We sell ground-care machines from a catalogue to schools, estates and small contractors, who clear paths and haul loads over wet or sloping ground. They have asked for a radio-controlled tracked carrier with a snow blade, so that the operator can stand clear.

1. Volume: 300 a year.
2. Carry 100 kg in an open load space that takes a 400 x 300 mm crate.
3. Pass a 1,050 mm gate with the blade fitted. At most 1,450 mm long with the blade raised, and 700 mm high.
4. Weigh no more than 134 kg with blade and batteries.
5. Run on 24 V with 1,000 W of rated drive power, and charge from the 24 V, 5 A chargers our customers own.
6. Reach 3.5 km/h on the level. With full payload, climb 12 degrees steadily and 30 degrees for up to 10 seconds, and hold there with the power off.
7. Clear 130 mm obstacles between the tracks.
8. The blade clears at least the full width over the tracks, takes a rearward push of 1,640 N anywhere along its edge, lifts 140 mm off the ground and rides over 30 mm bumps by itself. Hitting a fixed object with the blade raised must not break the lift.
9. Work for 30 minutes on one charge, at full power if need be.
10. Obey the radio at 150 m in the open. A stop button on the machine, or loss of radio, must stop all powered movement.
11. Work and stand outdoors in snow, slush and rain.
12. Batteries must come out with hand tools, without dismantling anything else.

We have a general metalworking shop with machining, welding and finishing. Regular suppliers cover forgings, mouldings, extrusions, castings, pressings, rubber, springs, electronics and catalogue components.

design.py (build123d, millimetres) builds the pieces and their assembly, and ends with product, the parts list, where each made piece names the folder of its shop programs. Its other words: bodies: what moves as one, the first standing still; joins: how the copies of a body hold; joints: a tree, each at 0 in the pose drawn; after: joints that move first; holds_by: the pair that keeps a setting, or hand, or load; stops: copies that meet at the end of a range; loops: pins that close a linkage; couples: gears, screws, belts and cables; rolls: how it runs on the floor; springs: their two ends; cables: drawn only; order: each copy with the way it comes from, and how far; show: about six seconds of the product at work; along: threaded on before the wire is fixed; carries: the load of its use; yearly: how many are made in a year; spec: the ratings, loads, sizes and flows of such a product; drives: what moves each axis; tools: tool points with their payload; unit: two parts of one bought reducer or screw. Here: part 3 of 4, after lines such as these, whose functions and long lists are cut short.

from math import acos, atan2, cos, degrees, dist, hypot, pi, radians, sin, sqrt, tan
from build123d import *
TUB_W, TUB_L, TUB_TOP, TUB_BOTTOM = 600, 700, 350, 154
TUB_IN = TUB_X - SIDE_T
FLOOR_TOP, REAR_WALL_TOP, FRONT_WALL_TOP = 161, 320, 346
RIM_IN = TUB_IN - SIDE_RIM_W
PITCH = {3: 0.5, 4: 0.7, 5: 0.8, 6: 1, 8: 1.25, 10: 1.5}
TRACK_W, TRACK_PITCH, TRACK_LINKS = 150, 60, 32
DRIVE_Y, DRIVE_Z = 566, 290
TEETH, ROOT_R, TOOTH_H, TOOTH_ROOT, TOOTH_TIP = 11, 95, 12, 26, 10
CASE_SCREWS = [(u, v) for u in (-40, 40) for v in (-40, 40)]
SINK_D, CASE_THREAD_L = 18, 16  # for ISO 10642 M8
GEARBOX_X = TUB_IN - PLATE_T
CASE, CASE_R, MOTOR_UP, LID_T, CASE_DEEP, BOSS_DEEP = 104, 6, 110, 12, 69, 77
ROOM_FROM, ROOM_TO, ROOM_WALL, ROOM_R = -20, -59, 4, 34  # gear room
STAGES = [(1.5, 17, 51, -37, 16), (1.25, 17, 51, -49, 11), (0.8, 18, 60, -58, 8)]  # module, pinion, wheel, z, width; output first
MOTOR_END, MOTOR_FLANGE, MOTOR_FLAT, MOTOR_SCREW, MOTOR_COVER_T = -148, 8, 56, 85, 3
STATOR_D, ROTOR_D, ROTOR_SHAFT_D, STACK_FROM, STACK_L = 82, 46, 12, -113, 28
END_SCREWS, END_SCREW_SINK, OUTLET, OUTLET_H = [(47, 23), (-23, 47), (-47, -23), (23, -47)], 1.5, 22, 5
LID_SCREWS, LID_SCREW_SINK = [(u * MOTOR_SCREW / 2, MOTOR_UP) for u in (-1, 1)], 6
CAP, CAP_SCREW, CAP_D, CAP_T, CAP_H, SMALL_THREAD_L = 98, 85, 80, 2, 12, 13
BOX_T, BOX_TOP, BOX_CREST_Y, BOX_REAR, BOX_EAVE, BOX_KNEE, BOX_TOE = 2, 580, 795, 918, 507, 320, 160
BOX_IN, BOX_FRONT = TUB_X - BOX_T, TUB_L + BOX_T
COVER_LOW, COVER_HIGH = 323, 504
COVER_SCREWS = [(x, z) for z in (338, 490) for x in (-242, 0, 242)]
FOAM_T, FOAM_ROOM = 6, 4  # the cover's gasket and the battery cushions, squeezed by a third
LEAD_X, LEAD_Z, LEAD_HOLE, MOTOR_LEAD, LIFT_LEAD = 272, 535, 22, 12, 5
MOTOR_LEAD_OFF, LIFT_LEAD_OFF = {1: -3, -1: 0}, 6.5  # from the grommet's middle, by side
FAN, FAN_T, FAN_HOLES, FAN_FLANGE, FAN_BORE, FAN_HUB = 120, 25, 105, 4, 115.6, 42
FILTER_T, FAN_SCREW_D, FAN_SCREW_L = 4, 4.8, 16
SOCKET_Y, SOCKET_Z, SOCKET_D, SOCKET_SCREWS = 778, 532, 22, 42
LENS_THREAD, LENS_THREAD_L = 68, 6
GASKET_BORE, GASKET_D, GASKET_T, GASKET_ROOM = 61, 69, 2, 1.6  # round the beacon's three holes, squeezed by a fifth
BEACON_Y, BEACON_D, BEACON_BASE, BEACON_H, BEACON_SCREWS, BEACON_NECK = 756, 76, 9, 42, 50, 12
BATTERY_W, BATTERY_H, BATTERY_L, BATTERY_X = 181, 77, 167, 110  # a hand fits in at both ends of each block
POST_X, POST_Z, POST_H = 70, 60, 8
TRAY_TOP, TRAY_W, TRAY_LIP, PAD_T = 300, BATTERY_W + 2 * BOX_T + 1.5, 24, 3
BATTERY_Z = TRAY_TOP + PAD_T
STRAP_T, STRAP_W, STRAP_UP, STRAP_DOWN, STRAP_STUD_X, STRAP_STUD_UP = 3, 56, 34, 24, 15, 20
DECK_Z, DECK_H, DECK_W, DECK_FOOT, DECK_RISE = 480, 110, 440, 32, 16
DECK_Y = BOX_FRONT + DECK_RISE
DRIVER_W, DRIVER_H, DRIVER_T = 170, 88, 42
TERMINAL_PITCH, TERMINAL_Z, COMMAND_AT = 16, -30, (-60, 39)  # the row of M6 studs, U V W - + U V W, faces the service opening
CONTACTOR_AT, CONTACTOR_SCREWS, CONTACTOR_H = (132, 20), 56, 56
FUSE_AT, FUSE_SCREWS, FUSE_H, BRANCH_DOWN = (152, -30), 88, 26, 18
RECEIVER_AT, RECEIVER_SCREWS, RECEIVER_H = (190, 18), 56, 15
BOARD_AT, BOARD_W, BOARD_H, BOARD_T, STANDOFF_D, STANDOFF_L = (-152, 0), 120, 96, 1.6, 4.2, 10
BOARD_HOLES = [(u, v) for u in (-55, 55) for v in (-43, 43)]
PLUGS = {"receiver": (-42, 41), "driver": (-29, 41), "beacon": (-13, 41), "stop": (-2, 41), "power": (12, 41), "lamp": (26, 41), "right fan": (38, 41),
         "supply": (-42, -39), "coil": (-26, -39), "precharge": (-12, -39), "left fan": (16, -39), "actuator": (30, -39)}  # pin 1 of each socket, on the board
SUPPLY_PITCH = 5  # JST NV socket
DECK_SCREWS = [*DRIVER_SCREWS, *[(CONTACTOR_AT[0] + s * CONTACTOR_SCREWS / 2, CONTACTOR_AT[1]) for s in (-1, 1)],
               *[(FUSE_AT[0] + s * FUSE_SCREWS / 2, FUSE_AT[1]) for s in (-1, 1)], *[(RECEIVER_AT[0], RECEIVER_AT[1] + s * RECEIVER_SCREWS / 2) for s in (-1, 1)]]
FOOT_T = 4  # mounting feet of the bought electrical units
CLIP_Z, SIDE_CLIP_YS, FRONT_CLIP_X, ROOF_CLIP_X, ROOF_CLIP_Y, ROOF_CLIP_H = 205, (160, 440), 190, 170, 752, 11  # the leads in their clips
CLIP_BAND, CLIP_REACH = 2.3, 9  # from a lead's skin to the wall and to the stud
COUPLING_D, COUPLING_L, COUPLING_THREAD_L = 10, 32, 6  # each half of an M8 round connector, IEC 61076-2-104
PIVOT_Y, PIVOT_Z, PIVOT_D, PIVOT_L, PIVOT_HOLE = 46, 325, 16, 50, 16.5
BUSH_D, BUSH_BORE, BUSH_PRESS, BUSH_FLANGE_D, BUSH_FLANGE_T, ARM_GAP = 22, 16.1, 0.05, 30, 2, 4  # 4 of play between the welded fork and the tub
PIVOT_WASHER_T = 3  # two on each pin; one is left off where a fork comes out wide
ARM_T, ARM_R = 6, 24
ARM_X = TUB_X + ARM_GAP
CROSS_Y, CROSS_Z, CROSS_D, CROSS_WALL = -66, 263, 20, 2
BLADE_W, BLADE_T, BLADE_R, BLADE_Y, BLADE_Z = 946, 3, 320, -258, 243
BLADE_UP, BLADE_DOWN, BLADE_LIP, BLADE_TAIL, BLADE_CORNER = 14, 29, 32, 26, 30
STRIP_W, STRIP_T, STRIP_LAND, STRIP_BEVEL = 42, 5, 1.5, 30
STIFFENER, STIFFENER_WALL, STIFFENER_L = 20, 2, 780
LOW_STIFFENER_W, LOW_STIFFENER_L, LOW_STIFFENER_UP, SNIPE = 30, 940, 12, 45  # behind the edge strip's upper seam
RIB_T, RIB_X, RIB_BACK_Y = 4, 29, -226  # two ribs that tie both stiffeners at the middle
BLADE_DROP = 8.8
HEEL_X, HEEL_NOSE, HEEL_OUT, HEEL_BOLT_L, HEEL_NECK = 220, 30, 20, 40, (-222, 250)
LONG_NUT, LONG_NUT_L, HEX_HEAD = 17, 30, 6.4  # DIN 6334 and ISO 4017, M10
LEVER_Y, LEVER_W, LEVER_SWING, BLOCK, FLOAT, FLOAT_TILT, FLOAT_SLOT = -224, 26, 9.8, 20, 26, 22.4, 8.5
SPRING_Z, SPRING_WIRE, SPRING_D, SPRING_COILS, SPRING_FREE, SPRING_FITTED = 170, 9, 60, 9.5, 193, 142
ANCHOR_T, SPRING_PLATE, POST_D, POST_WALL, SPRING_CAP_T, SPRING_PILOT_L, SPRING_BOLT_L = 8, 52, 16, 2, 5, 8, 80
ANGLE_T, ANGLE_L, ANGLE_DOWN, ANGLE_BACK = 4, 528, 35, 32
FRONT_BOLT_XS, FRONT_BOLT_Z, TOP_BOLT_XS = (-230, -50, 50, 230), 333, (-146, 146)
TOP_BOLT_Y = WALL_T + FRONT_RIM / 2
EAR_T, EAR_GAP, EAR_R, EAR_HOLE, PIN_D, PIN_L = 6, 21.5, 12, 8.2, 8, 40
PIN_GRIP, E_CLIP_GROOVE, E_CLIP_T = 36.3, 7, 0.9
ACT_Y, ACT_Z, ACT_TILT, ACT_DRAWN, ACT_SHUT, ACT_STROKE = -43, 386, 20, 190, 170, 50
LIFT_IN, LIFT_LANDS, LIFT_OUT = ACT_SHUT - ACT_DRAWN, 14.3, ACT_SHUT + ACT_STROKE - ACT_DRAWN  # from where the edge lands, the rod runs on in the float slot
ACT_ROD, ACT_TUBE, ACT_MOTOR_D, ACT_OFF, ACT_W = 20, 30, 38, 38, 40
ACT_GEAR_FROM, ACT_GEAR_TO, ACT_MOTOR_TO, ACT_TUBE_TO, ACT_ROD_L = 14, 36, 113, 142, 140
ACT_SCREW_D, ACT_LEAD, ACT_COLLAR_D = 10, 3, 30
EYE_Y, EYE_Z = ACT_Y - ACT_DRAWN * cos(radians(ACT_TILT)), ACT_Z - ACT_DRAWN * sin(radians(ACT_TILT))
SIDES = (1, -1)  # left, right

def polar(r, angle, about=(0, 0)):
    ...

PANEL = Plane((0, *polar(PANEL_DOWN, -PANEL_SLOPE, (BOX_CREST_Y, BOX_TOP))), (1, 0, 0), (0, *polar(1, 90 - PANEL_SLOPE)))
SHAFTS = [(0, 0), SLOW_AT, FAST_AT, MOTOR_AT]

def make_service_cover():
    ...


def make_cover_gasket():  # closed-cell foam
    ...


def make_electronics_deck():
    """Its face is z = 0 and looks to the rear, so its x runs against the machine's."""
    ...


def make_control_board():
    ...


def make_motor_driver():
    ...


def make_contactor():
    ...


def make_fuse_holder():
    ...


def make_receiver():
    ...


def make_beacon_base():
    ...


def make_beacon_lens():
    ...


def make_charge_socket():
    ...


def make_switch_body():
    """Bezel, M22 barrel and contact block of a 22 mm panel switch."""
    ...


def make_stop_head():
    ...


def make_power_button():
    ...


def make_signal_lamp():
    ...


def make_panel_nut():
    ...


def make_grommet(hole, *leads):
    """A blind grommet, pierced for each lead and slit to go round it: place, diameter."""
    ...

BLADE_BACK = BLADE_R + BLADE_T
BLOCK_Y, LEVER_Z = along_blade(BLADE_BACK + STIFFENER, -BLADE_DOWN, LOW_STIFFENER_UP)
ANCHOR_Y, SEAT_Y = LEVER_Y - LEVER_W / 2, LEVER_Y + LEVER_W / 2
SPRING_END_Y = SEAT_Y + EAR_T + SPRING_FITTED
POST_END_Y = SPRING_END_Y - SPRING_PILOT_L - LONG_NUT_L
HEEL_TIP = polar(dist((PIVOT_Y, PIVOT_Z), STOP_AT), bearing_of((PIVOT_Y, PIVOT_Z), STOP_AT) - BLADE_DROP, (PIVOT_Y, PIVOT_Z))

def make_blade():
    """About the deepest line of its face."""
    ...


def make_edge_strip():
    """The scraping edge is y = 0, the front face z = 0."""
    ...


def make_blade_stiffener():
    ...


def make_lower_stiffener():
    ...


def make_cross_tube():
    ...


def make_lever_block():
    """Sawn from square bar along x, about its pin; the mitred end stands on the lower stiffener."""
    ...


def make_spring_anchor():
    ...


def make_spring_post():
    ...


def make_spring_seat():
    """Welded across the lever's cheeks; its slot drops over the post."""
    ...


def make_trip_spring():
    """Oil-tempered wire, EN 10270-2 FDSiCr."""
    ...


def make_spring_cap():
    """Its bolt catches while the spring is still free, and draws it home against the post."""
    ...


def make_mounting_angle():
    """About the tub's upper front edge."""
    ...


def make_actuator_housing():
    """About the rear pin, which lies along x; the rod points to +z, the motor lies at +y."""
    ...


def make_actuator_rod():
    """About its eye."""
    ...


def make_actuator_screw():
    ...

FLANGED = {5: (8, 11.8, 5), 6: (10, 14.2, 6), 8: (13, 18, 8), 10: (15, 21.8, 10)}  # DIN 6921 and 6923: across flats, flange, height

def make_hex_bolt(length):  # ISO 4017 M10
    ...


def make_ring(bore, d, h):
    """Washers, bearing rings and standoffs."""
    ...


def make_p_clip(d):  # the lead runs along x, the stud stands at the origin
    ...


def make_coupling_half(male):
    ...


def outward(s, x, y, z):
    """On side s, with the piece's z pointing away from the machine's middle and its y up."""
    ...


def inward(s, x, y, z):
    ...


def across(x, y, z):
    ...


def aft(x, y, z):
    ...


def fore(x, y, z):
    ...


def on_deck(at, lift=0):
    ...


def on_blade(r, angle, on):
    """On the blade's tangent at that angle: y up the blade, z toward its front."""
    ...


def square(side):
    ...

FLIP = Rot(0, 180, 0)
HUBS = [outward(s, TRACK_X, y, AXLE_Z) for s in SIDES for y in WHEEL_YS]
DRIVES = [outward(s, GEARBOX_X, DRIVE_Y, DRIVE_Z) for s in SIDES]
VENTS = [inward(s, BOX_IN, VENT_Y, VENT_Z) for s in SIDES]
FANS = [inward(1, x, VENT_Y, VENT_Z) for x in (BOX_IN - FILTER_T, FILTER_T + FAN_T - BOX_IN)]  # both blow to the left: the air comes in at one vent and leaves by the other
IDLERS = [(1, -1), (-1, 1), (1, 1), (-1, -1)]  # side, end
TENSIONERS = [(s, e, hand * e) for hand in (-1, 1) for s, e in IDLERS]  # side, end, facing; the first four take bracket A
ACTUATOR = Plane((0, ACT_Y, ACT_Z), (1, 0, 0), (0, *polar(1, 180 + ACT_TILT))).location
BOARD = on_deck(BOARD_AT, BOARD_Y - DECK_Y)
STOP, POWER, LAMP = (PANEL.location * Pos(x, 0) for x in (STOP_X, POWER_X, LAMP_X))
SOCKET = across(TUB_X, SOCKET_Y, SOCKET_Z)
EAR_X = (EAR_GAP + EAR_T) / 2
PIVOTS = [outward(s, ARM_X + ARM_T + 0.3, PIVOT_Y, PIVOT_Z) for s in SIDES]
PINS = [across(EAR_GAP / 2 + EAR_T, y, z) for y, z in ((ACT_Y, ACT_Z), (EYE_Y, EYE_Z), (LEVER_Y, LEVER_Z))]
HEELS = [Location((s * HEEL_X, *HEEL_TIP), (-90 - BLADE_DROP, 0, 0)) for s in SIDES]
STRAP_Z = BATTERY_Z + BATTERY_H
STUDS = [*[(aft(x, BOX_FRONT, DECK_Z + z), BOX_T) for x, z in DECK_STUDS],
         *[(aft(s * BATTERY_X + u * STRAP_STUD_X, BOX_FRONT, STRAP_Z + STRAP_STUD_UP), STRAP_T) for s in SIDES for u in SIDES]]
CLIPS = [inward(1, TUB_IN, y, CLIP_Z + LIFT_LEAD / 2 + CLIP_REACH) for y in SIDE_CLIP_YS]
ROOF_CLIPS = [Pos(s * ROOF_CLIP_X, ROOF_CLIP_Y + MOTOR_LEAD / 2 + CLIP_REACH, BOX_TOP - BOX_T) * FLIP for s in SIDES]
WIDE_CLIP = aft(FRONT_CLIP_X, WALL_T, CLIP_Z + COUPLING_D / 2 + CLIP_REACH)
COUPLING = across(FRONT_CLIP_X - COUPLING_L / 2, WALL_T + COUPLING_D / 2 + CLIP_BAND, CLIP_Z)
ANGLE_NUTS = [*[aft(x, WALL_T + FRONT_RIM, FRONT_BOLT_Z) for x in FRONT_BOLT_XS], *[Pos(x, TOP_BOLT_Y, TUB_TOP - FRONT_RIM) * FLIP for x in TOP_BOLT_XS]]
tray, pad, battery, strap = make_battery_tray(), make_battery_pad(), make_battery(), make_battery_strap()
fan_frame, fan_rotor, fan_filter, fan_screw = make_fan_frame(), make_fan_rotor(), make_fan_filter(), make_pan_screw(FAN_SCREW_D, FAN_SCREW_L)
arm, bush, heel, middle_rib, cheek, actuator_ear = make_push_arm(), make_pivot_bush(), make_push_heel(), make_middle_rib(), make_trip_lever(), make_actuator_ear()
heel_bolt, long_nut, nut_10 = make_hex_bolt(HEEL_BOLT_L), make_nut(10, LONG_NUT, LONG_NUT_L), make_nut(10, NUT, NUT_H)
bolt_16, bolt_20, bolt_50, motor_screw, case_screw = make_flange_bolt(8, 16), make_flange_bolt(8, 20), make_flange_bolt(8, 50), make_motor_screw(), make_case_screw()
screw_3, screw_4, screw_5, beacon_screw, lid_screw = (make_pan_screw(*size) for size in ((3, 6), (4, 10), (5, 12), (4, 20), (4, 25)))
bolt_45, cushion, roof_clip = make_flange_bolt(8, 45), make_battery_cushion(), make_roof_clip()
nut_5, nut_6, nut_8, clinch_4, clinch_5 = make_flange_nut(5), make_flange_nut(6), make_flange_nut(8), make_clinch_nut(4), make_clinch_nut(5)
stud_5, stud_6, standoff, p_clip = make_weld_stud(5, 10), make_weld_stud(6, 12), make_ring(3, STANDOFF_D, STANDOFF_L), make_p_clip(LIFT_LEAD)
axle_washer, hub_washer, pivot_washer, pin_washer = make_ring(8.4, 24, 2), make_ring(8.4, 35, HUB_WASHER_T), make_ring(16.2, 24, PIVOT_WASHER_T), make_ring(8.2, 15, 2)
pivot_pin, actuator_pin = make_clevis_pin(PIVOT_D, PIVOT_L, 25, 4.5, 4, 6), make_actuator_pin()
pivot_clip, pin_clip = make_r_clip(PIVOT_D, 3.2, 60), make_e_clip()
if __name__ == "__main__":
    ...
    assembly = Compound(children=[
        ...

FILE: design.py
        aft(0, BOX_REAR + FOAM_ROOM, COVER_LOW) * make_service_cover(),  # Service cover-1
        fore(0, BOX_REAR + (FOAM_ROOM + FOAM_T) / 2, COVER_LOW) * make_cover_gasket(),  # Cover gasket-1
        *[fore(x, BOX_REAR - BOX_T, z) * clinch_5 for x, z in COVER_SCREWS],  # Cover nut
        *[aft(x, BOX_REAR + FOAM_ROOM + BOX_T, z) * screw_5 for x, z in COVER_SCREWS],  # Cover screw
        *[Pos(s * BATTERY_X, BOX_FRONT, TRAY_TOP - BOX_T) * tray for s in SIDES],  # Battery tray
        *[Pos(s * BATTERY_X, BOX_FRONT, TRAY_TOP) * pad for s in SIDES],  # Battery pad
        *[Pos(s * BATTERY_X, BOX_FRONT, BATTERY_Z) * battery for s in SIDES],  # Battery
        *[Pos(s * BATTERY_X, BOX_FRONT, STRAP_Z) * strap for s in SIDES],  # Battery strap
        *[fore(s * BATTERY_X, BOX_FRONT + BATTERY_L + FOAM_ROOM, STRAP_Z - STRAP_DOWN) * cushion for s in SIDES],  # Battery cushion
        *[place * stud_6 for place, _ in STUDS],  # Box stud
        *[place * Pos(0, 0, t) * nut_6 for place, t in STUDS],  # Box nut
        on_deck((0, 0)) * make_electronics_deck(),  # Electronics deck-1
        *[on_deck(at, -BOX_T) * FLIP * clinch_4 for at in DECK_SCREWS],  # Deck nut
        *[on_deck(at, FOOT_T) * screw_4 for at in DECK_SCREWS],  # Deck screw
        on_deck((0, 0)) * make_motor_driver(),  # Motor driver-1
        on_deck(CONTACTOR_AT) * make_contactor(),  # Contactor-1
        on_deck(FUSE_AT) * make_fuse_holder(),  # Fuse holder-1
        on_deck(RECEIVER_AT) * make_receiver(),  # Receiver-1
        BOARD * make_control_board(),  # Control board-1
        *[BOARD * Pos(u, v, -STANDOFF_L) * standoff for u, v in BOARD_HOLES],  # Standoff
        *[BOARD * Pos(u, v, BOARD_T) * screw_3 for u, v in BOARD_HOLES],  # Board screw
        *[fan * fan_frame for fan in FANS],  # Fan frame
        *[fan * fan_rotor for fan in FANS],  # Fan rotor
        *[vent * Pos(u, v, -BOX_T) * FLIP * fan_screw for vent in VENTS for u, v in square(FAN_HOLES)],  # Fan screw
        *[vent * fan_filter for vent in VENTS],  # Fan filter
        SOCKET * make_charge_socket(),  # Charge socket-1
        *[SOCKET * Pos(s * SOCKET_SCREWS / 2, 0, FOOT_T) * screw_4 for s in SIDES],  # Socket screw
        *[SOCKET * Pos(s * SOCKET_SCREWS / 2, 0, -BOX_T) * FLIP * clinch_4 for s in SIDES],  # Socket nut
        Pos(0, BEACON_Y, BOX_TOP) * make_beacon_base(),  # Beacon base-1
        Pos(0, BEACON_Y, BOX_TOP) * make_ring(GASKET_BORE, GASKET_D, GASKET_T),  # Beacon gasket-1
        Pos(0, BEACON_Y, BOX_TOP + BEACON_BASE) * make_beacon_lens(),  # Beacon lens-1
        *[Pos(s * BEACON_SCREWS / 2, BEACON_Y, BOX_TOP + BEACON_BASE + LENS_THREAD_L) * beacon_screw for s in SIDES],  # Beacon screw
        *[Pos(s * BEACON_SCREWS / 2, BEACON_Y, BOX_TOP - BOX_T) * FLIP * clinch_4 for s in SIDES],  # Beacon nut
        STOP * make_switch_body(),  # Stop switch-1
        STOP * make_stop_head(),  # Stop head-1

        STOP * Pos(0, 0, -BOX_T) * make_panel_nut(),  # Stop nut-1
        POWER * make_switch_body(),  # Power switch-1
        POWER * make_power_button(),  # Power button-1
        POWER * Pos(0, 0, -BOX_T) * make_panel_nut(),  # Power nut-1
        LAMP * make_signal_lamp(),  # Signal lamp-1
        LAMP * Pos(0, 0, -BOX_T) * make_panel_nut(),  # Lamp nut-1
        fore(LEAD_X, TUB_L, LEAD_Z) * make_grommet(LEAD_HOLE, (MOTOR_LEAD_OFF[1], MOTOR_LEAD), (LIFT_LEAD_OFF, LIFT_LEAD)),  # Left grommet-1
        fore(-LEAD_X, TUB_L, LEAD_Z) * make_grommet(LEAD_HOLE, (MOTOR_LEAD_OFF[-1], MOTOR_LEAD)),  # Right grommet-1
        *[place * stud_5 for place in (*CLIPS, *ROOF_CLIPS, WIDE_CLIP)],  # Clip stud
        *[place * p_clip for place in CLIPS],  # Lead clip
        *[place * roof_clip for place in ROOF_CLIPS],  # Roof clip
        WIDE_CLIP * make_p_clip(COUPLING_D),  # Wide clip-1
        COUPLING * make_coupling_half(False),  # Lead socket-1
        COUPLING * FLIP * make_coupling_half(True),  # Lead plug-1
        *[place * Pos(0, 0, 2) * nut_5 for place in (*CLIPS, WIDE_CLIP)],  # Clip nut
        Pos(0, 0, TUB_TOP) * make_mounting_angle(),  # Mounting angle-1
        *[across(s * EAR_X, ACT_Y, ACT_Z) * actuator_ear for s in SIDES],  # Actuator ear
        *[fore(x, -ANGLE_T, FRONT_BOLT_Z) * bolt_50 for x in FRONT_BOLT_XS],  # Angle bolt
        *[Pos(x, TOP_BOLT_Y, TUB_TOP + ANGLE_T) * bolt_45 for x in TOP_BOLT_XS],  # Top bolt
        *[place * nut_8 for place in ANGLE_NUTS],  # Angle nut
        Pos(0, BLADE_Y, BLADE_Z) * make_blade(),  # Blade-1
        on_blade(BLADE_R - STRIP_T, -BLADE_DOWN, -STRIP_W) * FLIP * make_edge_strip(),  # Edge strip-1
        on_blade(BLADE_BACK + STIFFENER / 2, BLADE_UP, BLADE_LIP - STIFFENER / 2) * make_blade_stiffener(),  # Blade stiffener-1
        on_blade(BLADE_BACK + STIFFENER / 2, -BLADE_DOWN, LOW_STIFFENER_UP) * make_lower_stiffener(),  # Lower stiffener-1
        *[across(s * (ARM_X + ARM_T / 2), PIVOT_Y, PIVOT_Z) * arm for s in SIDES],  # Push arm
        Pos(0, CROSS_Y, CROSS_Z) * make_cross_tube(),  # Cross tube-1
        *[across(s * HEEL_X, *HEEL_TIP) * heel for s in SIDES],  # Push heel
        *[place * long_nut for place in (*[tip * Pos(0, 0, -HEEL_OUT - LONG_NUT_L) for tip in HEELS], aft(0, POST_END_Y, SPRING_Z))],  # Long nut
        *[tip * Pos(0, 0, -HEX_HEAD) * heel_bolt for tip in HEELS],  # Heel bolt
        *[tip * Pos(0, 0, -HEEL_OUT) * nut_10 for tip in HEELS],  # Heel nut
        *[across(s * RIB_X, ANCHOR_Y - ANCHOR_T / 2, SPRING_Z) * middle_rib for s in SIDES],  # Middle rib
        across(0, LEVER_Y, LEVER_Z) * make_lever_block(),  # Lever block-1
        fore(0, ANCHOR_Y, SPRING_Z) * make_spring_anchor(),  # Spring anchor-1
        across(0, ANCHOR_Y, SPRING_Z) * make_spring_post(),  # Spring post-1
        *[across(s * EAR_X, LEVER_Y, LEVER_Z) * cheek for s in SIDES],  # Trip lever
        aft(0, SEAT_Y, SPRING_Z) * make_spring_seat(),  # Spring seat-1
        fore(0, SPRING_END_Y, SPRING_Z) * make_trip_spring(),  # Trip spring-1
        fore(0, SPRING_END_Y + SPRING_CAP_T, SPRING_Z) * make_spring_cap(),  # Spring cap-1
        aft(0, SPRING_END_Y + SPRING_CAP_T, SPRING_Z) * make_hex_bolt(SPRING_BOLT_L),  # Spring bolt-1
        *[outward(s, ARM_X - BUSH_FLANGE_T, PIVOT_Y, PIVOT_Z) * bush for s in SIDES],  # Pivot bush
        *[place * pivot_pin for place in PIVOTS],  # Pivot pin
        *[inward(s, RIM_IN - k * PIVOT_WASHER_T, PIVOT_Y, PIVOT_Z) * pivot_washer for s in SIDES for k in range(2)],  # Pivot washer
        *[place * Location((0, 0, 6 - PIVOT_L), (0, 0, -90 * s)) * pivot_clip for s, place in zip(SIDES, PIVOTS)],  # Pivot clip
        ACTUATOR * make_actuator_housing(),  # Actuator housing-1
        ACTUATOR * make_actuator_screw(),  # Actuator screw-1
        ACTUATOR * Pos(0, 0, ACT_DRAWN) * make_actuator_rod(),  # Actuator rod-1
        *[place * actuator_pin for place in PINS],  # Actuator pin
        *[place * Pos(0, 0, -EAR_GAP - 2 * EAR_T) * FLIP * pin_washer for place in PINS],  # Pin washer
        *[place * Location((0, 0, -PIN_GRIP - E_CLIP_T), (0, 0, 90)) * pin_clip for place in PINS],  # Pin clip
    ])


# ---------------------------------------------------------------- product

def copies(name, *numbers):
    return [f"{name}-{n}" for n in numbers]


def batch(name, size, k=1):
    """The k-th batch of that size."""
    return copies(name, *range(size * (k - 1) + 1, size * k + 1))


def put(what, way, travel):
    return {"put": [what] if isinstance(what, str) else what, "from": list(way), "travel": travel}


def steer(what, *moves):
    return {"put": [what] if isinstance(what, str) else what, "path": [list(move) for move in moves]}


def made(name, finish, material="mild steel S235"):
    return {name: {"folder": name.lower().replace(" ", "_"), "material": material, "finish": finish}}


def bought(name, material, finish, grams, threads=(), **more):
    return {"bought": name, "material": material, "finish": finish, "grams": grams, **({"threads": list(threads)} if threads else {}), **more}


def thread(male, d, z0, z1, at=(0, 0), pitch=None):
    return {"male": male, "d": d, "pitch": pitch or PITCH[d], "from": [*at, z0], "to": [*at, z1]}


def flange_bolt(length, grams):
    return bought(f"hex flange bolt M8 x {length}, class 8.8, zinc plated, thread-locking patch, DIN 6921", "steel, class 8.8", YELLOW, grams, [thread(True, 8, min(22 - length, -2.5), -length)])


def flange_nut(d, grams):
    return bought(f"serrated flange nut M{d}, class 8, zinc plated, DIN 6923", "steel, class 8", YELLOW, grams, [thread(False, d, 0, FLANGED[d][2])])


def weld_stud(d, length, grams, kind="PT"):
    return bought(f"weld stud M{d} x {length}, ISO 13918 {kind}, steel 4.8", "mild steel S235", "copper plated steel", grams, [thread(True, d, 1, length)])


def spot(place, x=0, y=0, z=0):
    return list((place * Pos(x, y, z)).position)


def hinge(name, at, on="frame", axis=(1, 0, 0), **more):
    return {"name": name, "type": "hinge", "on": on, "moves": name, "at": list(at), "axis": list(axis), **more}


def cable(d, colour, *points):
    return {"d": d, "finish": f"{colour} rubber", "through": [[p[2] if len(p) > 2 else "frame", list(p[0]), list(p[1])] for p in points]}


def travel(turns):
    return {"left sprocket": 360 * turns, "right sprocket": 360 * turns, "roll": turns * TEETH * TRACK_PITCH}


def lift(out):
    return {"lift": out, "float.slide": max(0, out - LIFT_LANDS), "trip lever": 0}


def plug(name):
    return spot(BOARD, *PLUGS[name], BOARD_T), REAR


def deck(at, x, z, lift):
    return at[0] + x, DECK_Y + lift, DECK_Z + at[1] + z


def terminal(place, x=0, z=0):
    """On the driver's row of studs, so many pitches from its middle."""
    return deck((place * TERMINAL_PITCH, TERMINAL_Z), x, z, DRIVER_T + POST_H)


LEFT, RIGHT, REAR, FRONT, ABOVE, BELOW = (1, 0, 0), (-1, 0, 0), (0, 1, 0), (0, -1, 0), (0, 0, 1), (0, 0, -1)
PANEL_OUT, PANEL_IN = tuple(PANEL.z_dir), tuple(-PANEL.z_dir)
ROD_WAY, FLOAT_WAY, HEEL_WAY = ((0, *polar(1, angle)) for angle in (180 + ACT_TILT, 180 + FLOAT_TILT, -BLADE_DROP))
BLACK, GREY, BLUE, SILVER, YELLOW = "#1f1e22 paint", "#8c92a6 paint", "#3d6088 paint", "#dcdde2 paint", "#c9b27a zinc steel"
GEARMOTOR = "brushless gear motor 24 V 500 W 3000 rpm, 104 frame, flat parallel-shaft gearbox 30:1 with hollow shaft 20 H7, Hall sensors, spring brake"
LIFT = "electric linear actuator 24 V, 1500 N, 6 mm/s, stroke 50, self-locking lead screw, end switches, IP65"
FAN_UNIT = "axial fan 120 x 120 x 25, 24 V 3.8 W, 135 m3/h"
CONNECTOR = "M8 round connector, plug and socket, keyed, 4 A, IP67"
BEACON = "LED warning beacon 24 V 3 W, amber, 76 mm"
WHEEL_BEARING = "deep groove ball bearing 6204-2RS, 20 x 47 x 14, two lip seals, greased for life"
FLANGE_UNIT = "flanged bearing unit UCF205, shaft 25, bolts 70 apart"
STOP_UNIT = "emergency stop button 22 mm, 40 mm head, twist release, 1 NC, one-piece body"
POWER_UNIT = "push button 22 mm, latching, flush, 1 NO, 10 A, one-piece body"
LAMP_UNIT = "signal lamp 22 mm, LED, 24 V AC/DC, green, screw terminals"
HANDS = [(1, 1, "left"), (2, -1, "right")]  # copy, side, name
WHEELS = [(3 * k + n - 2, k, s, hand, f"{hand} {name}") for k, s, hand in HANDS for n, name in enumerate(("front idler", "roller", "rear idler"))]
SIDE_PLATE = {1: "Left side plate-1", -1: "Right side plate-1"}
INNER_RAIL = {1: "Inner rail-1", -1: "Inner rail-2"}
BOX_END = {1: "Left box end-1", -1: "Right box end-1"}
GROMMETS = ["Left grommet-1", "Right grommet-1"]
BRACKETS = [*batch("Tension bracket A", 4), *batch("Tension bracket B", 4)]
RIBS = [*batch("Push arm", 2), *batch("Push heel", 2), *batch("Middle rib", 2)]
TRAIN = [("sprocket", "Output shaft"), ("slow layshaft", "Slow layshaft"), ("fast layshaft", "Fast layshaft"), ("rotor", "Motor rotor")]
GEARMOTOR_PARTS = {"Gearbox lid": 1, "Gearbox case": 1, "Output shaft": 1, "Slow layshaft": 1, "Fast layshaft": 1, "Output bearing": 2, "Layshaft bearing": 4,
                   "Shaft seal": 1, "Motor housing": 1, "Motor cover": 1, "Motor stator": 1, "Motor rotor": 1, "Motor bearing": 2, "Hall board": 1, "Motor brake": 1}

pieces = {}
for piece in ("Tub floor", "Left side plate", "Right side plate", "Front wall", "Rear wall", "Side rim", "Front rim", "Crush tube", "Inner rail", "Gusset", "Tension lug", "Tension bracket A",
              "Tension bracket B", "Gearbox plate", "Box shell", "Box floor", "Left box end", "Right box end", "Service cover", "Battery tray", "Battery strap",
              "Mounting angle", "Actuator ear", "Blade", "Blade stiffener", "Lower stiffener", "Push arm", "Cross tube", "Push heel", "Middle rib", "Lever block",
              "Spring anchor", "Spring post", "Trip lever", "Spring seat"):
    pieces |= made(piece, BLACK)
pieces |= {
    **made("Edge strip", BLACK, "structural steel S355"), **made("Wheel", BLACK, "cast aluminium"), **made("Sprocket", BLACK, "cast steel"),
    **made("Axle", "zinc steel", "steel C45"), **made("Axle sleeve", "zinc steel"), **made("Bearing spacer", "zinc steel"), **made("Pivot bush", "bronze", "phosphor bronze"),
    **made("Electronics deck", "zinc steel", "galvanised steel DX51D"), **made("Battery pad", "black rubber", "rubber EPDM"), **made("Control board", "green plastic", "FR4"),
    **made("Battery cushion", "black rubber", "foam"), **made("Cover gasket", "black rubber", "foam"), **made("Outer spacer", "zinc steel"),
    **made("Drive axle", "zinc steel", "steel C45"), **made("Spring cap", "zinc steel"), **made("Trip spring", BLACK, "spring steel"),
    "Track": bought("endless rubber track 150 x 60 x 32, steel cords and drive links", "rubber", "#2e2c31 rubber", 8000),
    "Gearbox lid": bought(GEARMOTOR, "aluminium", GREY, 950, [thread(False, 8, 0, -CASE_THREAD_L, at) for at in CASE_SCREWS]),
    "Gearbox case": bought(GEARMOTOR, "aluminium", GREY, 1100, [*[thread(False, 8, -CASE_DEEP, CASE_THREAD_L - CASE_DEEP, (u, MOTOR_UP + v)) for u, v in square(MOTOR_SCREW)],
                                                                *[thread(False, 4, -BOSS_DEEP, SMALL_THREAD_L - BOSS_DEEP, at) for at in square(CAP_SCREW)],
                                                                *[thread(False, 4, ROOM_FROM, ROOM_FROM - SMALL_THREAD_L, at) for at in LID_SCREWS]]),
    "Output cap": bought("safety cover for the hollow shaft, supplied with the gear motor", "PA6", "#6f7384 plastic", 40),
    "Output shaft": bought(GEARMOTOR, "hardened steel", "steel", 770),
    "Slow layshaft": bought(GEARMOTOR, "hardened steel", "steel", 350),
    "Fast layshaft": bought(GEARMOTOR, "hardened steel", "steel", 170),
    "Output bearing": bought(GEARMOTOR, "bearing steel", "steel", 116),
    "Layshaft bearing": bought(GEARMOTOR, "bearing steel", "steel", 19),
    "Shaft seal": bought(GEARMOTOR, "rubber NBR", "black rubber", 8),
    "Motor housing": bought(GEARMOTOR, "aluminium", BLUE, 850, [thread(False, 3, MOTOR_END + MOTOR_COVER_T, MOTOR_END + MOTOR_COVER_T + SMALL_THREAD_L, at) for at in END_SCREWS]),
    "Motor cover": bought(GEARMOTOR, "aluminium", BLUE, 65),
    "Motor stator": bought(GEARMOTOR, "electrical steel and copper", "copper", 850),
    "Motor rotor": bought(GEARMOTOR, "hardened steel and magnets", "steel", 480),
    "Motor bearing": bought(GEARMOTOR, "bearing steel", "steel", 22),
    "Hall board": bought(GEARMOTOR, "FR4", "green plastic", 10),
    "Motor brake": bought(GEARMOTOR, "steel", "blackened steel", 350),
    "Actuator housing": bought(LIFT, "aluminium, zinc and steel", SILVER, 650),
    "Actuator screw": bought(LIFT, "steel", "steel", 60),
    "Actuator rod": bought(LIFT, "stainless steel", "aluminium", 190),
    "Battery": bought("sealed lead-acid AGM battery 12 V 20 Ah, 181 x 77 x 167, M5 posts", "ABS and lead", "dark grey plastic", 6200),
    "Motor driver": bought("dual brushless motor driver 24 V, 2 x 30 A, 60 A peak for 10 s, M6 studs, Hall and enable inputs, brake outputs, potted", "aluminium", "aluminium", 750),
    "Contactor": bought("sealed DC contactor 100 A, coil 24 V 4 W", "PBT and copper", "black plastic", 190),
    "Fuse holder": bought("fuse block 32 V with a bolt-down fuse 80 A and a branch with a blade fuse 10 A", "PA6 and copper", "red plastic", 90),
    "Receiver": bought("radio receiver 2.4 GHz, 6 channels, PPM output, 5 V 0.3 W", "ABS", "black plastic", 18),
    "Fan frame": bought(FAN_UNIT, "pbt, glass-filled", "black plastic", 101.5),
    "Fan rotor": bought(FAN_UNIT, "pbt, glass-filled", "dark grey plastic", 70),
    "Fan filter": bought("fan filter 120 x 120 x 4, washable water-repellent mesh in a frame", "PP", "black plastic", 20),
    "Charge socket": bought("flanged charging socket 24 V 5 A with dust cap", "PA6", "black plastic", 25),
    "Beacon base": bought(BEACON, "ABS", "black plastic", 60, [thread(True, LENS_THREAD, BEACON_BASE, BEACON_BASE + LENS_THREAD_L, pitch=1.5)]),
    "Beacon gasket": bought("flat gasket 69 x 61 x 2, EPDM, 40 Shore A", "rubber EPDM", "black rubber", 2),
    "Beacon lens": bought("screw-on amber lens 76 mm, supplied with the beacon", "PC", "#f58a14 plastic", 25, [thread(False, LENS_THREAD, 0, LENS_THREAD_L + 3, pitch=1.5)]),
    "Stop switch": bought(STOP_UNIT, "pa66", "chrome", 35, [thread(True, 22, 0, -24, pitch=1.5)]),
    "Stop head": bought(STOP_UNIT, "pa66", "red plastic", 14),
    "Stop nut": bought(STOP_UNIT, "pa66", "black plastic", 2, [thread(False, 22, 0, -5, pitch=1.5)]),
    "Power switch": bought(POWER_UNIT, "pa66", "chrome", 31, [thread(True, 22, 0, -24, pitch=1.5)]),
    "Power button": bought(POWER_UNIT, "pc", "#1f9c80 plastic", 2.5),
    "Power nut": bought(POWER_UNIT, "pa66", "black plastic", 2, [thread(False, 22, 0, -5, pitch=1.5)]),
    "Signal lamp": bought(LAMP_UNIT, "pc", "#12a077 plastic", 17, [thread(True, 22, 0, -27, pitch=1.5)]),
    "Lamp nut": bought(LAMP_UNIT, "pa6", "black plastic", 2, [thread(False, 22, 0, -5, pitch=1.5)]),
    **{name: bought("blind rubber grommet for a 22 mm hole, 2 mm panel", "rubber", "black rubber", 2) for name in ("Left grommet", "Right grommet")},
    "Roof clip": bought("push-on cable clip 12 mm for an M5 weld stud", "PA66", "black plastic", 2, [thread(False, 5, 1.5, ROOF_CLIP_H)]),
    "Lead clip": bought("P-clip 5 mm, band 12 wide, rubber-lined steel", "zinc steel", "black rubber", 5),
    "Wide clip": bought("P-clip 10 mm, band 12 wide, rubber-lined steel", "zinc steel", "black rubber", 7),
    "Lead socket": bought(CONNECTOR, "TPU and brass", "black plastic", 6, [thread(False, 8, 0, COUPLING_THREAD_L + 1, pitch=1)]),
    "Lead plug": bought(CONNECTOR, "TPU and brass", "black plastic", 6, [thread(True, 8, 0, -COUPLING_THREAD_L, pitch=1)]),
    "Bearing inner ring": bought(WHEEL_BEARING, "bearing steel", "steel", 35),
    "Bearing outer ring": bought(WHEEL_BEARING, "bearing steel", "steel", 71),
    "Flange housing": bought(FLANGE_UNIT, "cast iron", BLACK, 640),
    "Flange outer ring": bought(FLANGE_UNIT, "bearing steel", "steel", 105),
    "Flange inner ring": bought(FLANGE_UNIT, "bearing steel", "steel", 86),  # its two grub screws, which lock it on the axle, are left out
    "Circlip": bought("bore circlip DIN 472 47 x 1.75, groove 49.5 x 1.85", "spring steel", "blackened spring steel", 6.5, flexible=True),
    "Key": bought("parallel key DIN6885 A 6 x 6 x 32, steel C45", "steel C45", "bright steel", 8.7),
    "Pivot pin": bought("clevis pin ISO2341 B 16 x 50, 4 mm cross hole, zinc-plated", "free-cutting steel", YELLOW, 95),
    "Actuator pin": bought("headed pin 8 x 40 with a groove for an E-clip, zinc-plated", "free-cutting steel", YELLOW, 19),
    "Pivot clip": bought("R-clip 3.2 mm, for 12 to 16 mm pin, DIN11024, zinc-plated", "spring steel", YELLOW, 9, flexible=True),
    "Pin clip": {"bought": "DIN6799 7"},
    "Pivot washer": bought("washer for clevis pins ISO8738 16, 24 x 3, zinc steel", "mild steel", YELLOW, 6),
    "Pin washer": bought("washer for clevis pins ISO8738 8, 15 x 2, zinc steel", "mild steel", YELLOW, 2),
    "Axle washer": bought("large or penny washer ISO7093 M8, 24 x 2, zinc steel", "mild steel", YELLOW, 6.2),
    **{name: bought("heavy washer M8, 35 x 5, zinc steel", "mild steel", YELLOW, 36) for name in ("Hub washer", "Fork washer")},
    "Outer axle bolt": flange_bolt(20, 17), "Inner axle bolt": flange_bolt(20, 17), "Hub bolt": flange_bolt(20, 17), "Drive bolt": flange_bolt(16, 15.5),
    "Angle bolt": flange_bolt(50, 29), "Top bolt": flange_bolt(45, 27),
    "Angle nut": flange_nut(8, 7.9), "Box nut": flange_nut(6, 3.8), "Clip nut": flange_nut(5, 2.1), "Flange nut": flange_nut(10, 12),
    "Box stud": weld_stud(6, 12, 2.4), "Clip stud": weld_stud(5, 10, 1.4), "Flange stud": weld_stud(10, 30, 16, "PS"),
    "Long nut": bought("coupling nut DIN 6334 M10 x 30, plain steel", "mild steel S235", BLACK, 42, [thread(False, 10, 0, LONG_NUT_L)]),
    "Heel bolt": {"bought": f"ISO4017 M10x{HEEL_BOLT_L}", "finish": YELLOW}, "Heel nut": {"bought": "ISO4032 M10", "finish": YELLOW},
    "Spring bolt": {"bought": f"ISO4017 M10x{SPRING_BOLT_L}", "finish": YELLOW},
    "Tension rod": {"bought": "ROD M10x120", "finish": YELLOW}, "Tension nut": {"bought": "ISO4032 M10", "finish": YELLOW},
    "Case screw": {"bought": "ISO10642 M8x20"}, "Motor screw": {"bought": "ISO4762 M8x20", "finish": "zinc steel"},
    **{name: {"bought": "ISO7045 M4x10", "finish": "zinc steel"} for name in ("Cap screw", "Deck screw", "Socket screw")},  # screws without a lock nut are set with thread locker
    **{name: {"bought": f"ISO7045 {size}", "finish": "zinc steel"} for name, size in (("Beacon screw", "M4x20"), ("Lid screw", "M4x25"), ("End screw", "M3x6"), ("Cover screw", "M5x12"))},
    "Board screw": {"bought": "ISO7045 M3x6"},
    "Fan screw": bought("pan head tapping screw ISO 7049 ST4.8 x 16, zinc plated", "steel", "zinc steel", 2.8, [thread(True, FAN_SCREW_D, 0, -FAN_SCREW_L, pitch=-1.6)]),
    "Cover nut": {"bought": "CLINCH M5"}, **{name: {"bought": "CLINCH M4"} for name in ("Deck nut", "Socket nut", "Beacon nut")}, "Standoff": {"bought": "STANDOFF M3x10"},
}

# MIG fillet welds. The control box's outer seams are welded tight from end to end, in short back-steps, and dressed flush under the gasket
# The crush tubes are tacked and dressed flush; the rims' inside corners stay unwelded, where the pivot washers lie; the studs are shot on with a stud gun
welds = [
    *[(wall, "Tub floor-1") for wall in ("Front wall-1", "Rear wall-1")], ("Front rim-1", "Front wall-1"),
    *[(SIDE_PLATE[s], other) for k, s, _ in HANDS for other in ("Tub floor-1", "Front wall-1", "Rear wall-1", f"Side rim-{k}", f"Inner rail-{k}", BOX_END[s])],
    *[(tube, "Front rim-1") for tube in (*batch("Side rim", 2), *batch("Crush tube", 6))],
    *[(f"Gusset-{n}", SIDE_PLATE[s]) for n, (s, _) in enumerate(IDLERS, 1)], *[(stud, SIDE_PLATE[s]) for k, s, _ in HANDS for stud in batch("Flange stud", 4, k)],
    *[(f"Tension lug-{n}", SIDE_PLATE[s] if f == s else INNER_RAIL[s]) for n, (s, _, f) in enumerate(TENSIONERS, 1)],
    *zip(batch("Tension rod", 8), BRACKETS), ("Box floor-1", "Box shell-1"),
    *[(sheet, other) for sheet in ("Box shell-1", "Box floor-1") for other in (*BOX_END.values(), "Rear wall-1", *batch("Battery tray", 2))],
    *[(stud, "Box shell-1") for stud in batch("Box stud", 8)], *zip(batch("Clip stud", 5), (SIDE_PLATE[1], SIDE_PLATE[1], "Box shell-1", "Box shell-1", "Front wall-1")),
    *[(ear, "Mounting angle-1") for ear in batch("Actuator ear", 2)],
    *[(part, "Blade-1") for part in ("Edge strip-1", "Blade stiffener-1", "Lower stiffener-1")],
    *[(rib, part) for rib in RIBS for part in ("Blade-1", "Blade stiffener-1", "Lower stiffener-1")],
    *zip(batch("Long nut", 3), (*batch("Push heel", 2), "Spring post-1")), ("Lever block-1", "Lower stiffener-1"),
    *[("Spring anchor-1", part) for part in (*batch("Middle rib", 2), "Spring post-1")], *[("Spring seat-1", part) for part in batch("Trip lever", 2)],
    *[("Cross tube-1", push_arm) for push_arm in batch("Push arm", 2)],
]
presses = [  # the nuts and standoffs are self-clinching: the sheet flows into their undercut
    *[(copy, f"Wheel-{n}") for n, *_ in WHEELS for copy in batch("Bearing outer ring", 2, n)],
    *zip(batch("Pivot bush", 2), batch("Push arm", 2)),
    *[(nut, sheet) for k, sheet in enumerate(("Box floor-1", "Box shell-1"), 1) for nut in batch("Cover nut", 3, k)],
    *[(nut, sheet) for name, sheet in (("Socket nut", BOX_END[1]), ("Beacon nut", "Box shell-1")) for nut in batch(name, 2)],
    *[(part, "Electronics deck-1") for part in (*batch("Deck nut", len(DECK_SCREWS)), *batch("Standoff", 4))],
]
glued = [*zip(batch("Battery pad", 2), batch("Battery tray", 2)), *zip(batch("Battery cushion", 2), batch("Battery strap", 2)), ("Cover gasket-1", "Service cover-1")]
snaps = [*zip(batch("Circlip", 6), batch("Wheel", 6)), *zip(batch("Pivot clip", 2), batch("Pivot pin", 2)), *zip(batch("Pin clip", 3), batch("Actuator pin", 3)),
         *[(grommet, "Box shell-1") for grommet in GROMMETS]]

HATCH, OVER_RIM = (0, 230, 0), [(0, 60, 0), (0, 0, 400)]  # out through the service opening, and up out of the tub
# The frame is welded and coated first
order = [{"put": ["Tub floor-1"]}, put("Front wall-1", FRONT, 30), put("Rear wall-1", REAR, 30)]
for k, s, _ in HANDS:
    ends = [n for n, (side, _) in enumerate(IDLERS, 1) if side == s]
    order += [put(SIDE_PLATE[s], (s, 0, 0), 30), put(f"Inner rail-{k}", BELOW, 100), put(copies("Gusset", *ends), ABOVE, 220),
              put(batch("Flange stud", 4, k), (s, 0, 0), 30), put(f"Side rim-{k}", ABOVE, 70)]
order += [*[put(f"Tension lug-{n}", (f, 0, 0), 30) for n, (_, _, f) in enumerate(TENSIONERS, 1)],
          {"group": "front rim", "steps": [{"put": ["Front rim-1"]}, put(batch("Crush tube", 4), REAR, 35), put(copies("Crush tube", 5, 6), BELOW, 35)]},
          put("@front rim", ABOVE, 50), put("Clip stud-5", REAR, 30), put(batch("Clip stud", 2), RIGHT, 30),
          {"group": "box shell", "steps": [{"put": ["Box shell-1"]}, put(batch("Cover nut", 3, 2), FRONT, 20), put(batch("Box stud", 8), REAR, 250),
                                           put([*batch("Clip stud", 2, 2), *batch("Beacon nut", 2)], BELOW, 300), put(batch("Battery tray", 2), REAR, 250)]},
          put("@box shell", REAR, 50),
          {"group": "box floor", "steps": [{"put": ["Box floor-1"]}, put(batch("Cover nut", 3), FRONT, 20)]}, put("@box floor", REAR, 250),
          {"group": "box end", "steps": [{"put": [BOX_END[1]]}, put(batch("Socket nut", 2), RIGHT, 20)]}, put("@box end", LEFT, 30), put(BOX_END[-1], RIGHT, 30)]
# Wheels and tensioners
for (n, k, s, hand, name), way in zip(WHEELS, (FRONT, BELOW, REAR) * 2):
    out, back = (s, 0, 0), (-s, 0, 0)
    first, second = (put([f"Bearing inner ring-{b}", f"Bearing outer ring-{b}"], out, 60) for b in (2 * n - 1, 2 * n))
    order += [{"group": name, "steps": [{"put": [f"Wheel-{n}"]}, first, put(f"Axle-{n}", back, 70), put([f"Bearing spacer-{n}", f"Outer spacer-{n}"], out, 50), second,
                                        put(f"Circlip-{n}", out, 30), put(f"Axle sleeve-{n}", out, 30)]},
              put(f"@{name}", way, 130)]
for n, ((_, e, _), bracket) in enumerate(zip(TENSIONERS, BRACKETS), 1):
    push_nut, lock_nut = batch("Tension nut", 2, n)[::e]
    order += [{"group": f"tensioner {n}", "steps": [{"put": [bracket]}, put(f"Tension rod-{n}", (0, -e, 0), 20), put(push_nut, (0, -e, 0), 70)]},
              put(f"@tensioner {n}", (0, e, 0), 200), put(lock_nut, (0, -e, 0), 50)]
# Drives and tracks
for k, s, hand in HANDS:
    out, back = (s, 0, 0), (-s, 0, 0)
    inner, outer = 2 * k - 1, 2 * k
    order += [put(f"Axle washer-{k}", out, 20), put(batch("Outer axle bolt", 3, k), out, 60), put(f"Fork washer-{k}", back, 20), put(batch("Inner axle bolt", 3, k), back, 60),
              {"group": f"{hand} axle", "steps": [{"put": [f"Drive axle-{k}"]}, put(f"Key-{inner}", (0, s, 0), 20)]},
              {"group": f"{hand} drive", "steps": [{"put": [copy for name, count in GEARMOTOR_PARTS.items() for copy in batch(name, count, k)]}, put(batch("Lid screw", 2, k), out, 40),
                                                   put([*batch("Motor screw", 4, k), *batch("End screw", 4, k)], back, 100),
                                                   put(f"Gearbox plate-{k}", out, 30), put(batch("Case screw", 4, k), out, 30),
                                                   put(f"@{hand} axle", out, 100), put(f"Hub washer-{inner}", back, 30), put(f"Hub bolt-{inner}", back, 40),
                                                   put(f"Output cap-{k}", back, 90), put(batch("Cap screw", 4, k), back, 30)]},
              steer(f"@{hand} drive", (-s * 150, 0, 0), (0, 0, 360)), put(batch("Drive bolt", 6, k), out, 30),
              put([f"Flange {name}-{k}" for name in ("housing", "outer ring", "inner ring")], out, 120), put(batch("Flange nut", 4, k), out, 40),
              put(f"Key-{outer}", (0, s, 0), 20), put(f"Sprocket-{k}", out, 100), put(f"Hub washer-{outer}", out, 30), put(f"Hub bolt-{outer}", out, 40),
              {"put": [f"Track-{k}"], "in_place": "wound"}]  # the endless track is levered on with the idlers slid in, then tensioned
# Control box: what is fastened to its skin is screwed from outside
for k, s, _ in HANDS:
    order += [*[steer(part, (-s * 30, 0, 0), (0, 0, -11), HATCH) for part in (f"Fan filter-{k}", [f"Fan frame-{k}", f"Fan rotor-{k}"])], put(batch("Fan screw", 4, k), (s, 0, 0), 20)]
order += [put(GROMMETS, FRONT, 15), put("Charge socket-1", LEFT, 40), put(batch("Socket screw", 2), LEFT, 20),
          put("Beacon gasket-1", ABOVE, 20), put("Beacon base-1", ABOVE, 20), put(batch("Beacon screw", 2), ABOVE, 30), put("Beacon lens-1", ABOVE, 20),
          put(["Stop switch-1", "Stop head-1"], PANEL_OUT, 60), put(["Power switch-1", "Power button-1"], PANEL_OUT, 60), put("Signal lamp-1", PANEL_OUT, 60),
          steer(["Stop nut-1", "Power nut-1", "Lamp nut-1"], PANEL.z_dir * -55, (0, 0, -80), HATCH),
          {"group": "electronics", "steps": [{"put": ["Electronics deck-1"]}, put([*batch("Deck nut", len(DECK_SCREWS)), *batch("Standoff", 4)], FRONT, 30),
                                             put(["Motor driver-1", "Contactor-1", "Fuse holder-1", "Receiver-1", "Control board-1"], REAR, 30),
                                             put([*batch("Deck screw", len(DECK_SCREWS)), *batch("Board screw", 4)], REAR, 70)]},
          steer("@electronics", (0, 16, 0), (0, 0, -68), HATCH), put(batch("Box nut", 4), REAR, 230),
          steer(batch("Roof clip", 2), (0, 0, -20), (0, 40, 0), (0, 0, -130), HATCH), steer(batch("Battery pad", 2), (0, 0, 60), HATCH),
          *[steer(block, (0, 0, 12), (0, 20, 0), (0, 0, 25), (0, 24, 0), (0, 0, 13), HATCH) for block in batch("Battery", 2)],
          *[step for k in (1, 2) for step in ({"group": f"strap {k}", "steps": [{"put": [f"Battery strap-{k}"]}, put(f"Battery cushion-{k}", FRONT, 200)]}, put(f"@strap {k}", REAR, 230))],
          put(batch("Box nut", 4, 2), REAR, 230),
          {"group": "cover", "steps": [{"put": ["Service cover-1"]}, put("Cover gasket-1", FRONT, 20)]}, put("@cover", REAR, 20), put(batch("Cover screw", 6), REAR, 20)]
# Blade kit
order += [{"group": "mounting angle", "steps": [{"put": ["Mounting angle-1"]}, *[put(ear, (0, -1, 1), 50) for ear in batch("Actuator ear", 2)]]}, put("@mounting angle", (0, -1, 1), 60),
          put(batch("Angle bolt", 4), FRONT, 60), put(batch("Top bolt", 2), ABOVE, 60), put(batch("Angle nut", 4), REAR, 25), steer(copies("Angle nut", 5, 6), (0, 0, -25), *OVER_RIM),
          {"group": "anchor", "steps": [{"put": ["Spring anchor-1"]}, put("Middle rib-1", LEFT, 20), put("Middle rib-2", RIGHT, 20), put("Spring post-1", REAR, 30), put("Long nut-3", REAR, 20)]},
          {"group": "lever", "steps": [{"put": ["Spring seat-1"]}, put(batch("Trip lever", 2), FRONT, 20)]},
          {"group": "blade", "steps": [{"put": ["Blade-1"]}, put("Edge strip-1", FRONT, 50), put([*batch("Push arm", 2), *batch("Push heel", 2)], REAR, 50), put("@anchor", REAR, 50),
                                       put("Blade stiffener-1", ABOVE, 40), put("Lower stiffener-1", (0, *polar(1, -90 - BLADE_DOWN)), 60), put("Lever block-1", BELOW, 50), put("Cross tube-1", LEFT, 640),
                                       put(batch("Long nut", 2), HEEL_WAY, 40), put("Pivot bush-1", RIGHT, 20), put("Pivot bush-2", LEFT, 20),
                                       put(batch("Heel nut", 2), HEEL_WAY, 20), put(batch("Heel bolt", 2), HEEL_WAY, 50),
                                       steer("@lever", (0, 15, 0), (0, 0, 300)), put("Actuator pin-3", LEFT, 50), put("Pin washer-3", RIGHT, 15), put("Pin clip-3", BELOW, 25),
                                       put("Trip spring-1", REAR, 140), put("Spring cap-1", REAR, 20), put("Spring bolt-1", REAR, 70)]},
          put("@blade", FRONT, 200)]
for k, s, _ in HANDS:
    order += [put(f"Pivot pin-{k}", (s, 0, 0), 60), *[put(washer, (-s, 0, 0), 20) for washer in batch("Pivot washer", 2, k)], put(f"Pivot clip-{k}", (0, 0, s), 45)]
order += [steer(["Actuator housing-1", "Actuator screw-1", "Actuator rod-1"], (0, *polar(25, 90 + ACT_TILT)), (0, 0, 100)),
          put(batch("Actuator pin", 2), LEFT, 50), put(batch("Pin washer", 2), RIGHT, 15), put(batch("Pin clip", 2), BELOW, 25),
          put(batch("Lead clip", 2), RIGHT, 20), put(batch("Clip nut", 2), RIGHT, 20),
          {"group": "lead socket", "steps": [{"put": ["Lead socket-1"]}, put("Wide clip-1", LEFT, 30)]}, steer("@lead socket", *OVER_RIM), steer("Clip nut-3", *OVER_RIM),
          steer("Lead plug-1", (-10, 0, 0), *OVER_RIM)]

POST_Y, POST_UP, FAN_FACE_X = BOX_FRONT + BATTERY_L + POST_H, BATTERY_Z + POST_Z, BOX_IN - FILTER_T - FAN_T
LEAD_WALL_X, LEAD_ROOF_Z, MOTOR_LEAD_X = TUB_IN - LIFT_LEAD / 2 - CLIP_BAND, BOX_TOP - BOX_T - MOTOR_LEAD / 2 - CLIP_BAND, GEARBOX_X + STACK_FROM

product = {
    "name": "Radio-controlled tracked carrier with snow blade",
    "yearly": 300,
    "pieces": pieces,
    "bodies": {
        "frame": ["Tub floor-1"],
        **{f"{hand} sprocket": [*[f"{name}-{k}" for name in ("Output shaft", "Drive axle", "Flange inner ring", "Sprocket")],
                                *[copy for name in ("Key", "Hub washer", "Hub bolt") for copy in batch(name, 2, k)]] for k, _, hand in HANDS},
        **{f"{hand} {joint}": [f"{name}-{k}"] for k, _, hand in HANDS for joint, name in (*TRAIN[1:], ("fan", "Fan rotor"))},
        **{name: [f"Wheel-{n}", f"Circlip-{n}", f"Outer spacer-{n}", *batch("Bearing outer ring", 2, n)] for n, _, _, _, name in WHEELS},
        "blade": ["Blade-1", "Edge strip-1", "Blade stiffener-1", "Lower stiffener-1", "Cross tube-1", *RIBS, *batch("Pivot bush", 2), *batch("Long nut", 3), *batch("Heel bolt", 2),
                  *batch("Heel nut", 2), "Lever block-1", "Spring anchor-1", "Spring post-1", "Trip spring-1", "Spring cap-1", "Spring bolt-1", "Actuator pin-3", "Pin washer-3", "Pin clip-3"],
        "trip lever": [*batch("Trip lever", 2), "Spring seat-1"], "float": ["Actuator pin-2", "Pin washer-2", "Pin clip-2"],
        "actuator": ["Actuator housing-1"], "rod": ["Actuator rod-1"], "lift screw": ["Actuator screw-1"],
        "stop button": ["Stop head-1"], "power button": ["Power button-1"],
    },
    "joins": [*[[a, b, kind] for kind, pairs in (("weld", welds), ("press", presses), ("snap", snaps), ("glue", glued)) for a, b in pairs], ["Wide clip-1", "Lead socket-1", "clamp"]],
    # Each idler's axle is set in its slot, 44 in to 10 out, by a tensioner at each end and clamped by its bolts; it is drawn clamped and is no joint here
    "joints": [
        *[hinge(f"{hand} {joint}", spot(DRIVES[k - 1], *at)) for k, _, hand in HANDS for (joint, _), at in zip(TRAIN, SHAFTS)],
        *[hinge(name, spot(HUBS[n - 1])) for n, _, _, _, name in WHEELS],
        *[hinge(f"{hand} fan", spot(FANS[k - 1])) for k, _, hand in HANDS],
        hinge("blade", (0, PIVOT_Y, PIVOT_Z)),
        hinge("trip lever", (0, LEVER_Y, LEVER_Z), "blade", RIGHT, range=[0, LEVER_SWING], after={"lift": LIFT_IN}),
        {"name": "float", "type": "turn-slide", "on": "trip lever", "moves": "float", "at": [0, EYE_Y, EYE_Z], "axis": FLOAT_WAY, "about": LEFT, "range": [0, FLOAT], "holds_by": "load"},
        hinge("actuator", spot(ACTUATOR)),
        {"name": "lift", "type": "slide", "on": "actuator", "moves": "rod", "at": spot(ACTUATOR, z=ACT_TUBE_TO), "axis": ROD_WAY, "range": [LIFT_IN, LIFT_OUT], "after": {"trip lever": 0}},
        hinge("lift screw", spot(ACTUATOR, z=ACT_GEAR_TO), "actuator", ROD_WAY),
        *[{"name": name, "type": "slide", "on": "frame", "moves": name, "at": spot(place), "axis": PANEL_IN, "range": [0, travel], "holds_by": pair}
          for name, place, travel, pair in (("stop button", STOP, 5, ["Stop head-1", "Stop switch-1"]), ("power button", POWER, 4, ["Power button-1", "Power switch-1"]))],
    ],
    "loops": [{"between": ["rod", "float"], "at": [0, EYE_Y, EYE_Z], "axis": LEFT}],
    "stops": [{"joint": "trip lever", "at": 0, "between": ["Trip lever-1", "Spring anchor-1"]}],
    "springs": [{"copy": "Trip spring-1", "from": ["blade", [0, SPRING_END_Y, SPRING_Z]], "to": ["trip lever", [0, SPRING_END_Y - SPRING_FITTED, SPRING_Z]]}],
    "couples": [
        *[{"follows": f"{hand} {fast[0]}", "drive": f"{hand} {slow[0]}", "ratio": -stage[2] / stage[1], "between": [f"{fast[1]}-{k}", f"{slow[1]}-{k}"]}
          for k, _, hand in HANDS for slow, fast, stage in zip(TRAIN, TRAIN[1:], STAGES)],
        *[{"follows": name, "drive": f"{hand} sprocket", "between": [f"Wheel-{n}", f"Sprocket-{k}"], "belt": f"Track-{k}"} for n, k, _, hand, name in WHEELS],
        {"follows": "lift screw", "drive": "lift", "ratio": -360 / ACT_LEAD, "between": ["Actuator screw-1", "Actuator rod-1"], "unit": True},
    ],
    # 500 W at 3000 rpm is 1.6 N m; through 30:1 at 90% it gives 43 N m and 100 rpm, which on 11 teeth of 60 is 4 km/h
    # The lift turns the blade through 24 degrees, its edge from the ground to 160 above; the blade's weight asks 470 N of it at the ground and 950 N at the top
    # The blade ploughs on its two heels: their bolts, set with the edge on the ground, take 3200 N into the tub's floor at a push of 1640 N
    # The rod's last 16 run free in the float slot, so it reaches its end switch unloaded and the edge rides over bumps
    "drives": [*[{"joint": f"{hand} sprocket", "by": [f"Motor stator-{k}", f"Motor rotor-{k}"], "rated": 43, "peak": 86, "speed": 600, "brake": True} for k, _, hand in HANDS],
               {"joint": "lift", "by": ["Actuator housing-1", "Actuator rod-1"], "rated": 1500, "peak": 1500, "speed": 6, "brake": True}],
    "tools": [{"on": "Tub floor-1", "at": [0, TUB_L / 2, FLOOR_TOP], "payload_kg": 100}],
    "carries": [{"on": ["Tub floor-1"], "newtons": 1000}],
    "rolls": {"along": FRONT, "wheels": []},
    # 24 V battery rail: two 12 V 20 Ah blocks in series, 10 mm2, slow 80 A fuse, contactor, motor driver; 52 A rated, 120 A for the 10 s that the driver allows.
    # 24 V control rail: from the fuse block's 10 A branch, 1.5 mm2, through the board's 5 A fuse and the power button; 2.5 A; up to 30 V on charge, clamped by a 33 V suppressor.
    # 5 V rail: the control board's converter, 9 to 72 V in, 0.5 A, for its processor and the receiver.
    # Each motor: one driver channel, 30 A rated and 60 A peak; one lead with 3 x 4 mm2 phases to three M6 studs, and five Hall and two brake cores to a keyed socket.
    # Lift actuator: the board's two reversing relays, 1.5 A, 2 x 0.75 mm2, with a shunt that cuts it off at 2 A and a resetting fuse of its own; its end switches are inside it.
    # Precharge: 10 ohms on the board, from the stop button to the driver's plus stud; the contactor closes once the driver is within 2 V of the battery.
    # Stop button: its NC contact feeds the contactor's coil, the driver's enable input, the precharge and the lift relays, so it cuts all three drives and lets the brakes close.
    # The board's processor switches the coil's other end, to drop it on radio loss; its firmware is left out
    # Leads end on studs in booted ring lugs and on the board in keyed plugs, which are not drawn
    # Supply (JST NV), contactor coil (JST PH), actuator (Micro-Fit 3.0) and precharge (JST XH, 5 ways) each have a plug that fits no other socket.
    # Fans, beacon and lamp: a socket each on the control rail. Charging socket: 1.5 mm2 to the 10 A branch and the driver's minus stud.
    "cables": [
        cable(7, "red", ((BATTERY_X - POST_X, POST_Y, POST_UP), REAR), ((0, POST_Y + 30, POST_UP), RIGHT), ((POST_X - BATTERY_X, POST_Y, POST_UP), FRONT)),
        cable(7, "red", ((BATTERY_X + POST_X, POST_Y, POST_UP), REAR), ((180, POST_Y + 30, 400), ABOVE), ((178, POST_Y - 8, 440), FRONT), (deck(FUSE_AT, 25, 0, FUSE_H), FRONT)),
        cable(7, "red", (deck(FUSE_AT, -25, 0, FUSE_H), REAR), ((127, 780, 448), REAR), ((136, 808, 474), (0.3, 0, 1)), (deck(CONTACTOR_AT, 12, 0, CONTACTOR_H), FRONT)),
        cable(7, "red", (deck(CONTACTOR_AT, -12, 0, CONTACTOR_H), REAR), ((62, 818, 474), (-1, 0, -0.4)), (terminal(0.5), FRONT)),
        cable(7, "black", ((-BATTERY_X - POST_X, POST_Y, POST_UP), REAR), ((-178, POST_Y + 30, 395), ABOVE), ((-130, 870, 440), (1, -0.7, 0.1)), ((-40, 820, 450), (1, -0.6, 0)), (terminal(-0.5), FRONT)),
        *[cable(MOTOR_LEAD, "black", (terminal(s * 2.5, z=6), ABOVE), (terminal(s * 2.5, z=70), ABOVE), *[((s * x, ROOF_CLIP_Y, LEAD_ROOF_Z), (s, 0, 0)) for x in (95, ROOF_CLIP_X + 10)],
                ((s * 240, 745, 548), (s, -0.5, -0.6)), *[((s * LEAD_X + MOTOR_LEAD_OFF[s], y, LEAD_Z), FRONT) for y in (BOX_FRONT + 2, TUB_L - 2)],
                ((s * 250, 658, 500), (-s * 0.6, 0, -1)), ((s * 200, 661, 432), (-s * 0.75, 0, -1)),
                ((s * MOTOR_LEAD_X, DRIVE_Y + CASE / 2 + OUTLET_H, DRIVE_Z + MOTOR_UP), FRONT)) for s in SIDES],
        cable(LIFT_LEAD, "black", plug("actuator"), ((-172, 815, 490), ABOVE), ((-150, 775, 552), (0.4, -1, 0.1)), ((-90, 722, 552), LEFT), ((190, 722, 545), LEFT),
              ((250, 728, 520), (1, 0.3, 0)), ((LEAD_X + LIFT_LEAD_OFF, TUB_L + 6, LEAD_Z), FRONT), ((LEAD_X + LIFT_LEAD_OFF, TUB_L - 4, LEAD_Z), FRONT),
              ((272, 662, 490), BELOW), ((284, 668, 260), BELOW), ((LEAD_WALL_X, 610, CLIP_Z), FRONT), *[((LEAD_WALL_X, y, CLIP_Z), FRONT) for y in SIDE_CLIP_YS[::-1]], ((LEAD_WALL_X, 60, CLIP_Z), FRONT),
              (spot(COUPLING, z=2 * COUPLING_L), RIGHT), (spot(COUPLING, z=COUPLING_L), RIGHT)),
        cable(LIFT_LEAD, "black", (spot(COUPLING, z=-COUPLING_L), RIGHT), ((10, 62, 300), (-0.2, 0, 1)), ((0, 15, 396), (0, -0.7, 0.7)),
              (spot(ACTUATOR, 0, ACT_OFF + 11, ACT_GEAR_FROM - 7), ROD_WAY, "actuator")),
        cable(3, "red", plug("supply"), ((-80, 790, 437), LEFT), ((95, 780, 437), LEFT), (deck(FUSE_AT, -27, -BRANCH_DOWN, FUSE_H), FRONT)),
        cable(3, "black", (spot(BOARD, PLUGS["supply"][0] + SUPPLY_PITCH, PLUGS["supply"][1], BOARD_T), REAR), ((-70, 798, 444), LEFT), (terminal(-0.5, -3, -3), FRONT)),
        cable(4, "black", plug("coil"), ((-90, 786, 462), LEFT), ((60, 786, 480), LEFT), ((94, 758, 494), (0, -1, 0.3)), (deck(CONTACTOR_AT, -21, 0, 22), LEFT)),
